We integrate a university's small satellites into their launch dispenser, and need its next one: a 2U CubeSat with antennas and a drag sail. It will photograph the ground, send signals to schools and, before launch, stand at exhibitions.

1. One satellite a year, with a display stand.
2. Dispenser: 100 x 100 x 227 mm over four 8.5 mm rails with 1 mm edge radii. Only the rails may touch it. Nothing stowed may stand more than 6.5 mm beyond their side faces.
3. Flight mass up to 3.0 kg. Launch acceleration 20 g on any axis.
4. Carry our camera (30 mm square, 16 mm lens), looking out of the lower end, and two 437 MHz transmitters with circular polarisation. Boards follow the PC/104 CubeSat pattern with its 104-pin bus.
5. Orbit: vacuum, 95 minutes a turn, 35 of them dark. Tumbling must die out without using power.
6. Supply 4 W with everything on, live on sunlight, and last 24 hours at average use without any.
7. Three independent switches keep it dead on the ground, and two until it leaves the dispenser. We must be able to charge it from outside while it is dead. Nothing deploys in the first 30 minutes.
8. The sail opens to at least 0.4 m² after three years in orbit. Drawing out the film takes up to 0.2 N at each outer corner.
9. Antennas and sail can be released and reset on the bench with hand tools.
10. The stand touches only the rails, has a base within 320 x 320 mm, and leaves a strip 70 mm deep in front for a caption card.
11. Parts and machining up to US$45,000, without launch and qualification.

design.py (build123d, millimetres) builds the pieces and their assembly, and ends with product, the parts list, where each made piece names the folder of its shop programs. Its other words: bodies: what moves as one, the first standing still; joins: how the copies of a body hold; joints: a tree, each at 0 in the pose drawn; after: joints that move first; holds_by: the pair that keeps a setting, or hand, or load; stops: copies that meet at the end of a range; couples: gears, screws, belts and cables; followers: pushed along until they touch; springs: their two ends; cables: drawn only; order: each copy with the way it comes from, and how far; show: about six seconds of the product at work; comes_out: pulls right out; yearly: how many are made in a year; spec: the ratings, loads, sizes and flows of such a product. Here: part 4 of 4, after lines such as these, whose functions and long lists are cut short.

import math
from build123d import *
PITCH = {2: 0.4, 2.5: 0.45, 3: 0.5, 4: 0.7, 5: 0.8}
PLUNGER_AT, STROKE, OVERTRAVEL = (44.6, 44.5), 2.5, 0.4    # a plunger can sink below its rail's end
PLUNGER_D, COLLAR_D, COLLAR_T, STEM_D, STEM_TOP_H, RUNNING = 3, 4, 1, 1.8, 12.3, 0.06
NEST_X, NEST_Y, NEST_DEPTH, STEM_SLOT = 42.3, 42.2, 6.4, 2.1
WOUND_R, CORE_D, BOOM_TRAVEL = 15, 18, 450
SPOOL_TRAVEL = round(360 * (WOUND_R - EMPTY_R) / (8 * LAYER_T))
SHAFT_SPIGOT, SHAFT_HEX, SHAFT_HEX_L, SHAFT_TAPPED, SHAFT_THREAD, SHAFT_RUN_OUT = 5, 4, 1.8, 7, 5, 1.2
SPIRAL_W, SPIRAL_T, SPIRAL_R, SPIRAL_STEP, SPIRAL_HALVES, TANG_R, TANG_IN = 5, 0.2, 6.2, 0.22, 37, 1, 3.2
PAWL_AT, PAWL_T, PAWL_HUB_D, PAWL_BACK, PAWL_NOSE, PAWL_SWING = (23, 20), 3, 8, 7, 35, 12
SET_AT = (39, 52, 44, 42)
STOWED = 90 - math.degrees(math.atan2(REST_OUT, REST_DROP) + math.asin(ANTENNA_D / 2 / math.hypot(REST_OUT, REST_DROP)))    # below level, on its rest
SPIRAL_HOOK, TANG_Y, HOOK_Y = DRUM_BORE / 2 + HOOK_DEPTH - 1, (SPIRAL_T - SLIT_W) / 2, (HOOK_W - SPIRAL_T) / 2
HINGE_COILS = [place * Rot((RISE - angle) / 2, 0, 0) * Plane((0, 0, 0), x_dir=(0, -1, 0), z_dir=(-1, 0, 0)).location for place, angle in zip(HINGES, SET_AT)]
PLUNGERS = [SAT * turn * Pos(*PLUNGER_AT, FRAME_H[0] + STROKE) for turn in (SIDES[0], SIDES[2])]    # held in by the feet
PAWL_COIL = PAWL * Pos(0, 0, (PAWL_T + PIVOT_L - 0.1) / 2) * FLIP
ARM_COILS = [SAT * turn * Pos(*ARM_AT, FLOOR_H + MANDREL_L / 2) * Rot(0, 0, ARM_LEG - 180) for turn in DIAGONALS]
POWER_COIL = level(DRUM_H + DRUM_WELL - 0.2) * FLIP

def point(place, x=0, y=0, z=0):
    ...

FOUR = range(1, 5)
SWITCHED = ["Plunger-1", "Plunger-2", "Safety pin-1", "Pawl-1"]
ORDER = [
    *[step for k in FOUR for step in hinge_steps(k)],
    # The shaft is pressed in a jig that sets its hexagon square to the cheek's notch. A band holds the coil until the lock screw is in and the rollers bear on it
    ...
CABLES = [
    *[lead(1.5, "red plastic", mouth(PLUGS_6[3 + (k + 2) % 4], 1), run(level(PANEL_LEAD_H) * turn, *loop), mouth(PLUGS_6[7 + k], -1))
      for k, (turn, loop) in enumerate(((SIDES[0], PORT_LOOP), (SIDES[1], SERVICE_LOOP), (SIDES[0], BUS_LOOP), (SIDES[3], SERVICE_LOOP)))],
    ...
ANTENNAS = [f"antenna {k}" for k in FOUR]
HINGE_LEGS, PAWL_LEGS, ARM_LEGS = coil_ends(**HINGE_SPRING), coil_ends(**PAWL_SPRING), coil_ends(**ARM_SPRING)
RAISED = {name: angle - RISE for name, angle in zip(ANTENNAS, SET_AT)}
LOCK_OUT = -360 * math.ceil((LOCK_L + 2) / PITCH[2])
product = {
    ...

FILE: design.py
    "couples": [
        {"follows": "stop nut", "drive": "spool", "ratio": PITCH[SHAFT_THREAD] / 360, "between": ["Stop nut-1", "Spool shaft-1"]},
        # Each boom is the end of a tape that unwinds from the coil; the ratio is that of the coil's mean radius
        *[{"follows": f"{kind} boom {k}", "drive": "spool", "ratio": BOOM_TRAVEL / SPOOL_TRAVEL, "cable": True} for kind in ("long", "short") for k in FOUR],
        *[{"follows": f"roller {k}", "drive": "spool", "friction": True, "between": [f"Roller-{k}", "Tape coil-1"]} for k in FOUR],
    ],
    "followers": [
        *[{"joint": f"switch button {k}", "between": [f"Switch button-{k}", other], "toward": -1} for k, other in zip(FOUR, SWITCHED)],
        *[{"joint": f"arm {k}", "between": [f"Roller-{k}", "Tape coil-1"], "toward": 1} for k in FOUR],
    ],
    "springs": [
        *[{"copy": f"Hinge spring-{k}", "from": ["frame", point(place, *HINGE_LEGS[0])], "to": [f"antenna {k}", point(place, *HINGE_LEGS[-1])]}
          for k, place in zip(FOUR, HINGE_COILS)],
        *[{"copy": f"Plunger spring-{k}", "from": ["frame", point(place, z=NEST_DEPTH - STROKE)], "to": [f"plunger {k}", point(place, z=COLLAR_T)]} for k, place in zip((1, 2), PLUNGERS)],
        *[{"copy": f"Arm spring-{k}", "from": ["frame", point(place, *ARM_LEGS[-1])], "to": [f"arm {k}", point(place, *ARM_LEGS[0])]} for k, place in zip(FOUR, ARM_COILS)],
        {"copy": "Pawl spring-1", "from": ["frame", point(PAWL_COIL, *PAWL_LEGS[0])], "to": ["pawl", point(PAWL_COIL, *PAWL_LEGS[-1])]},
        {"copy": "Power spring-1", "from": ["frame", point(POWER_COIL, TANG_IN, TANG_Y, SPIRAL_W / 2)], "to": ["spool", point(POWER_COIL, -SPIRAL_HOOK, HOOK_Y, SPIRAL_W / 2)]},
    ],
    "cables": CABLES,
    "order": ORDER,
    "show": [
        {"move": {**{name: angle + STOWED for name, angle in zip(ANTENNAS, SET_AT)}, "lock screw": LOCK_OUT},
         "seconds": 1.2},
        {"move": RAISED, "seconds": 1.2},
        {"move": {"pawl": PAWL_SWING}, "seconds": 0.4},
        {"move": {"spool": 360}, "seconds": 1.2, "steady": True},
        {"move": {"spool": SPOOL_TRAVEL}, "seconds": 2, "steady": True},
    ],
    # 2,600 g in flight, and an estimated 390 g for feet, plate and bench cover
    "spec": {"grams": 2990, "volts": 3.7, "watts": 4, "hot": {"Battery heater-1": 25},
             "work": [{"drive": "spool", "by": "spring", "out": "long boom 1", "travel": BOOM_TRAVEL, "newtons": 0.2, "rated": 39}]},
}
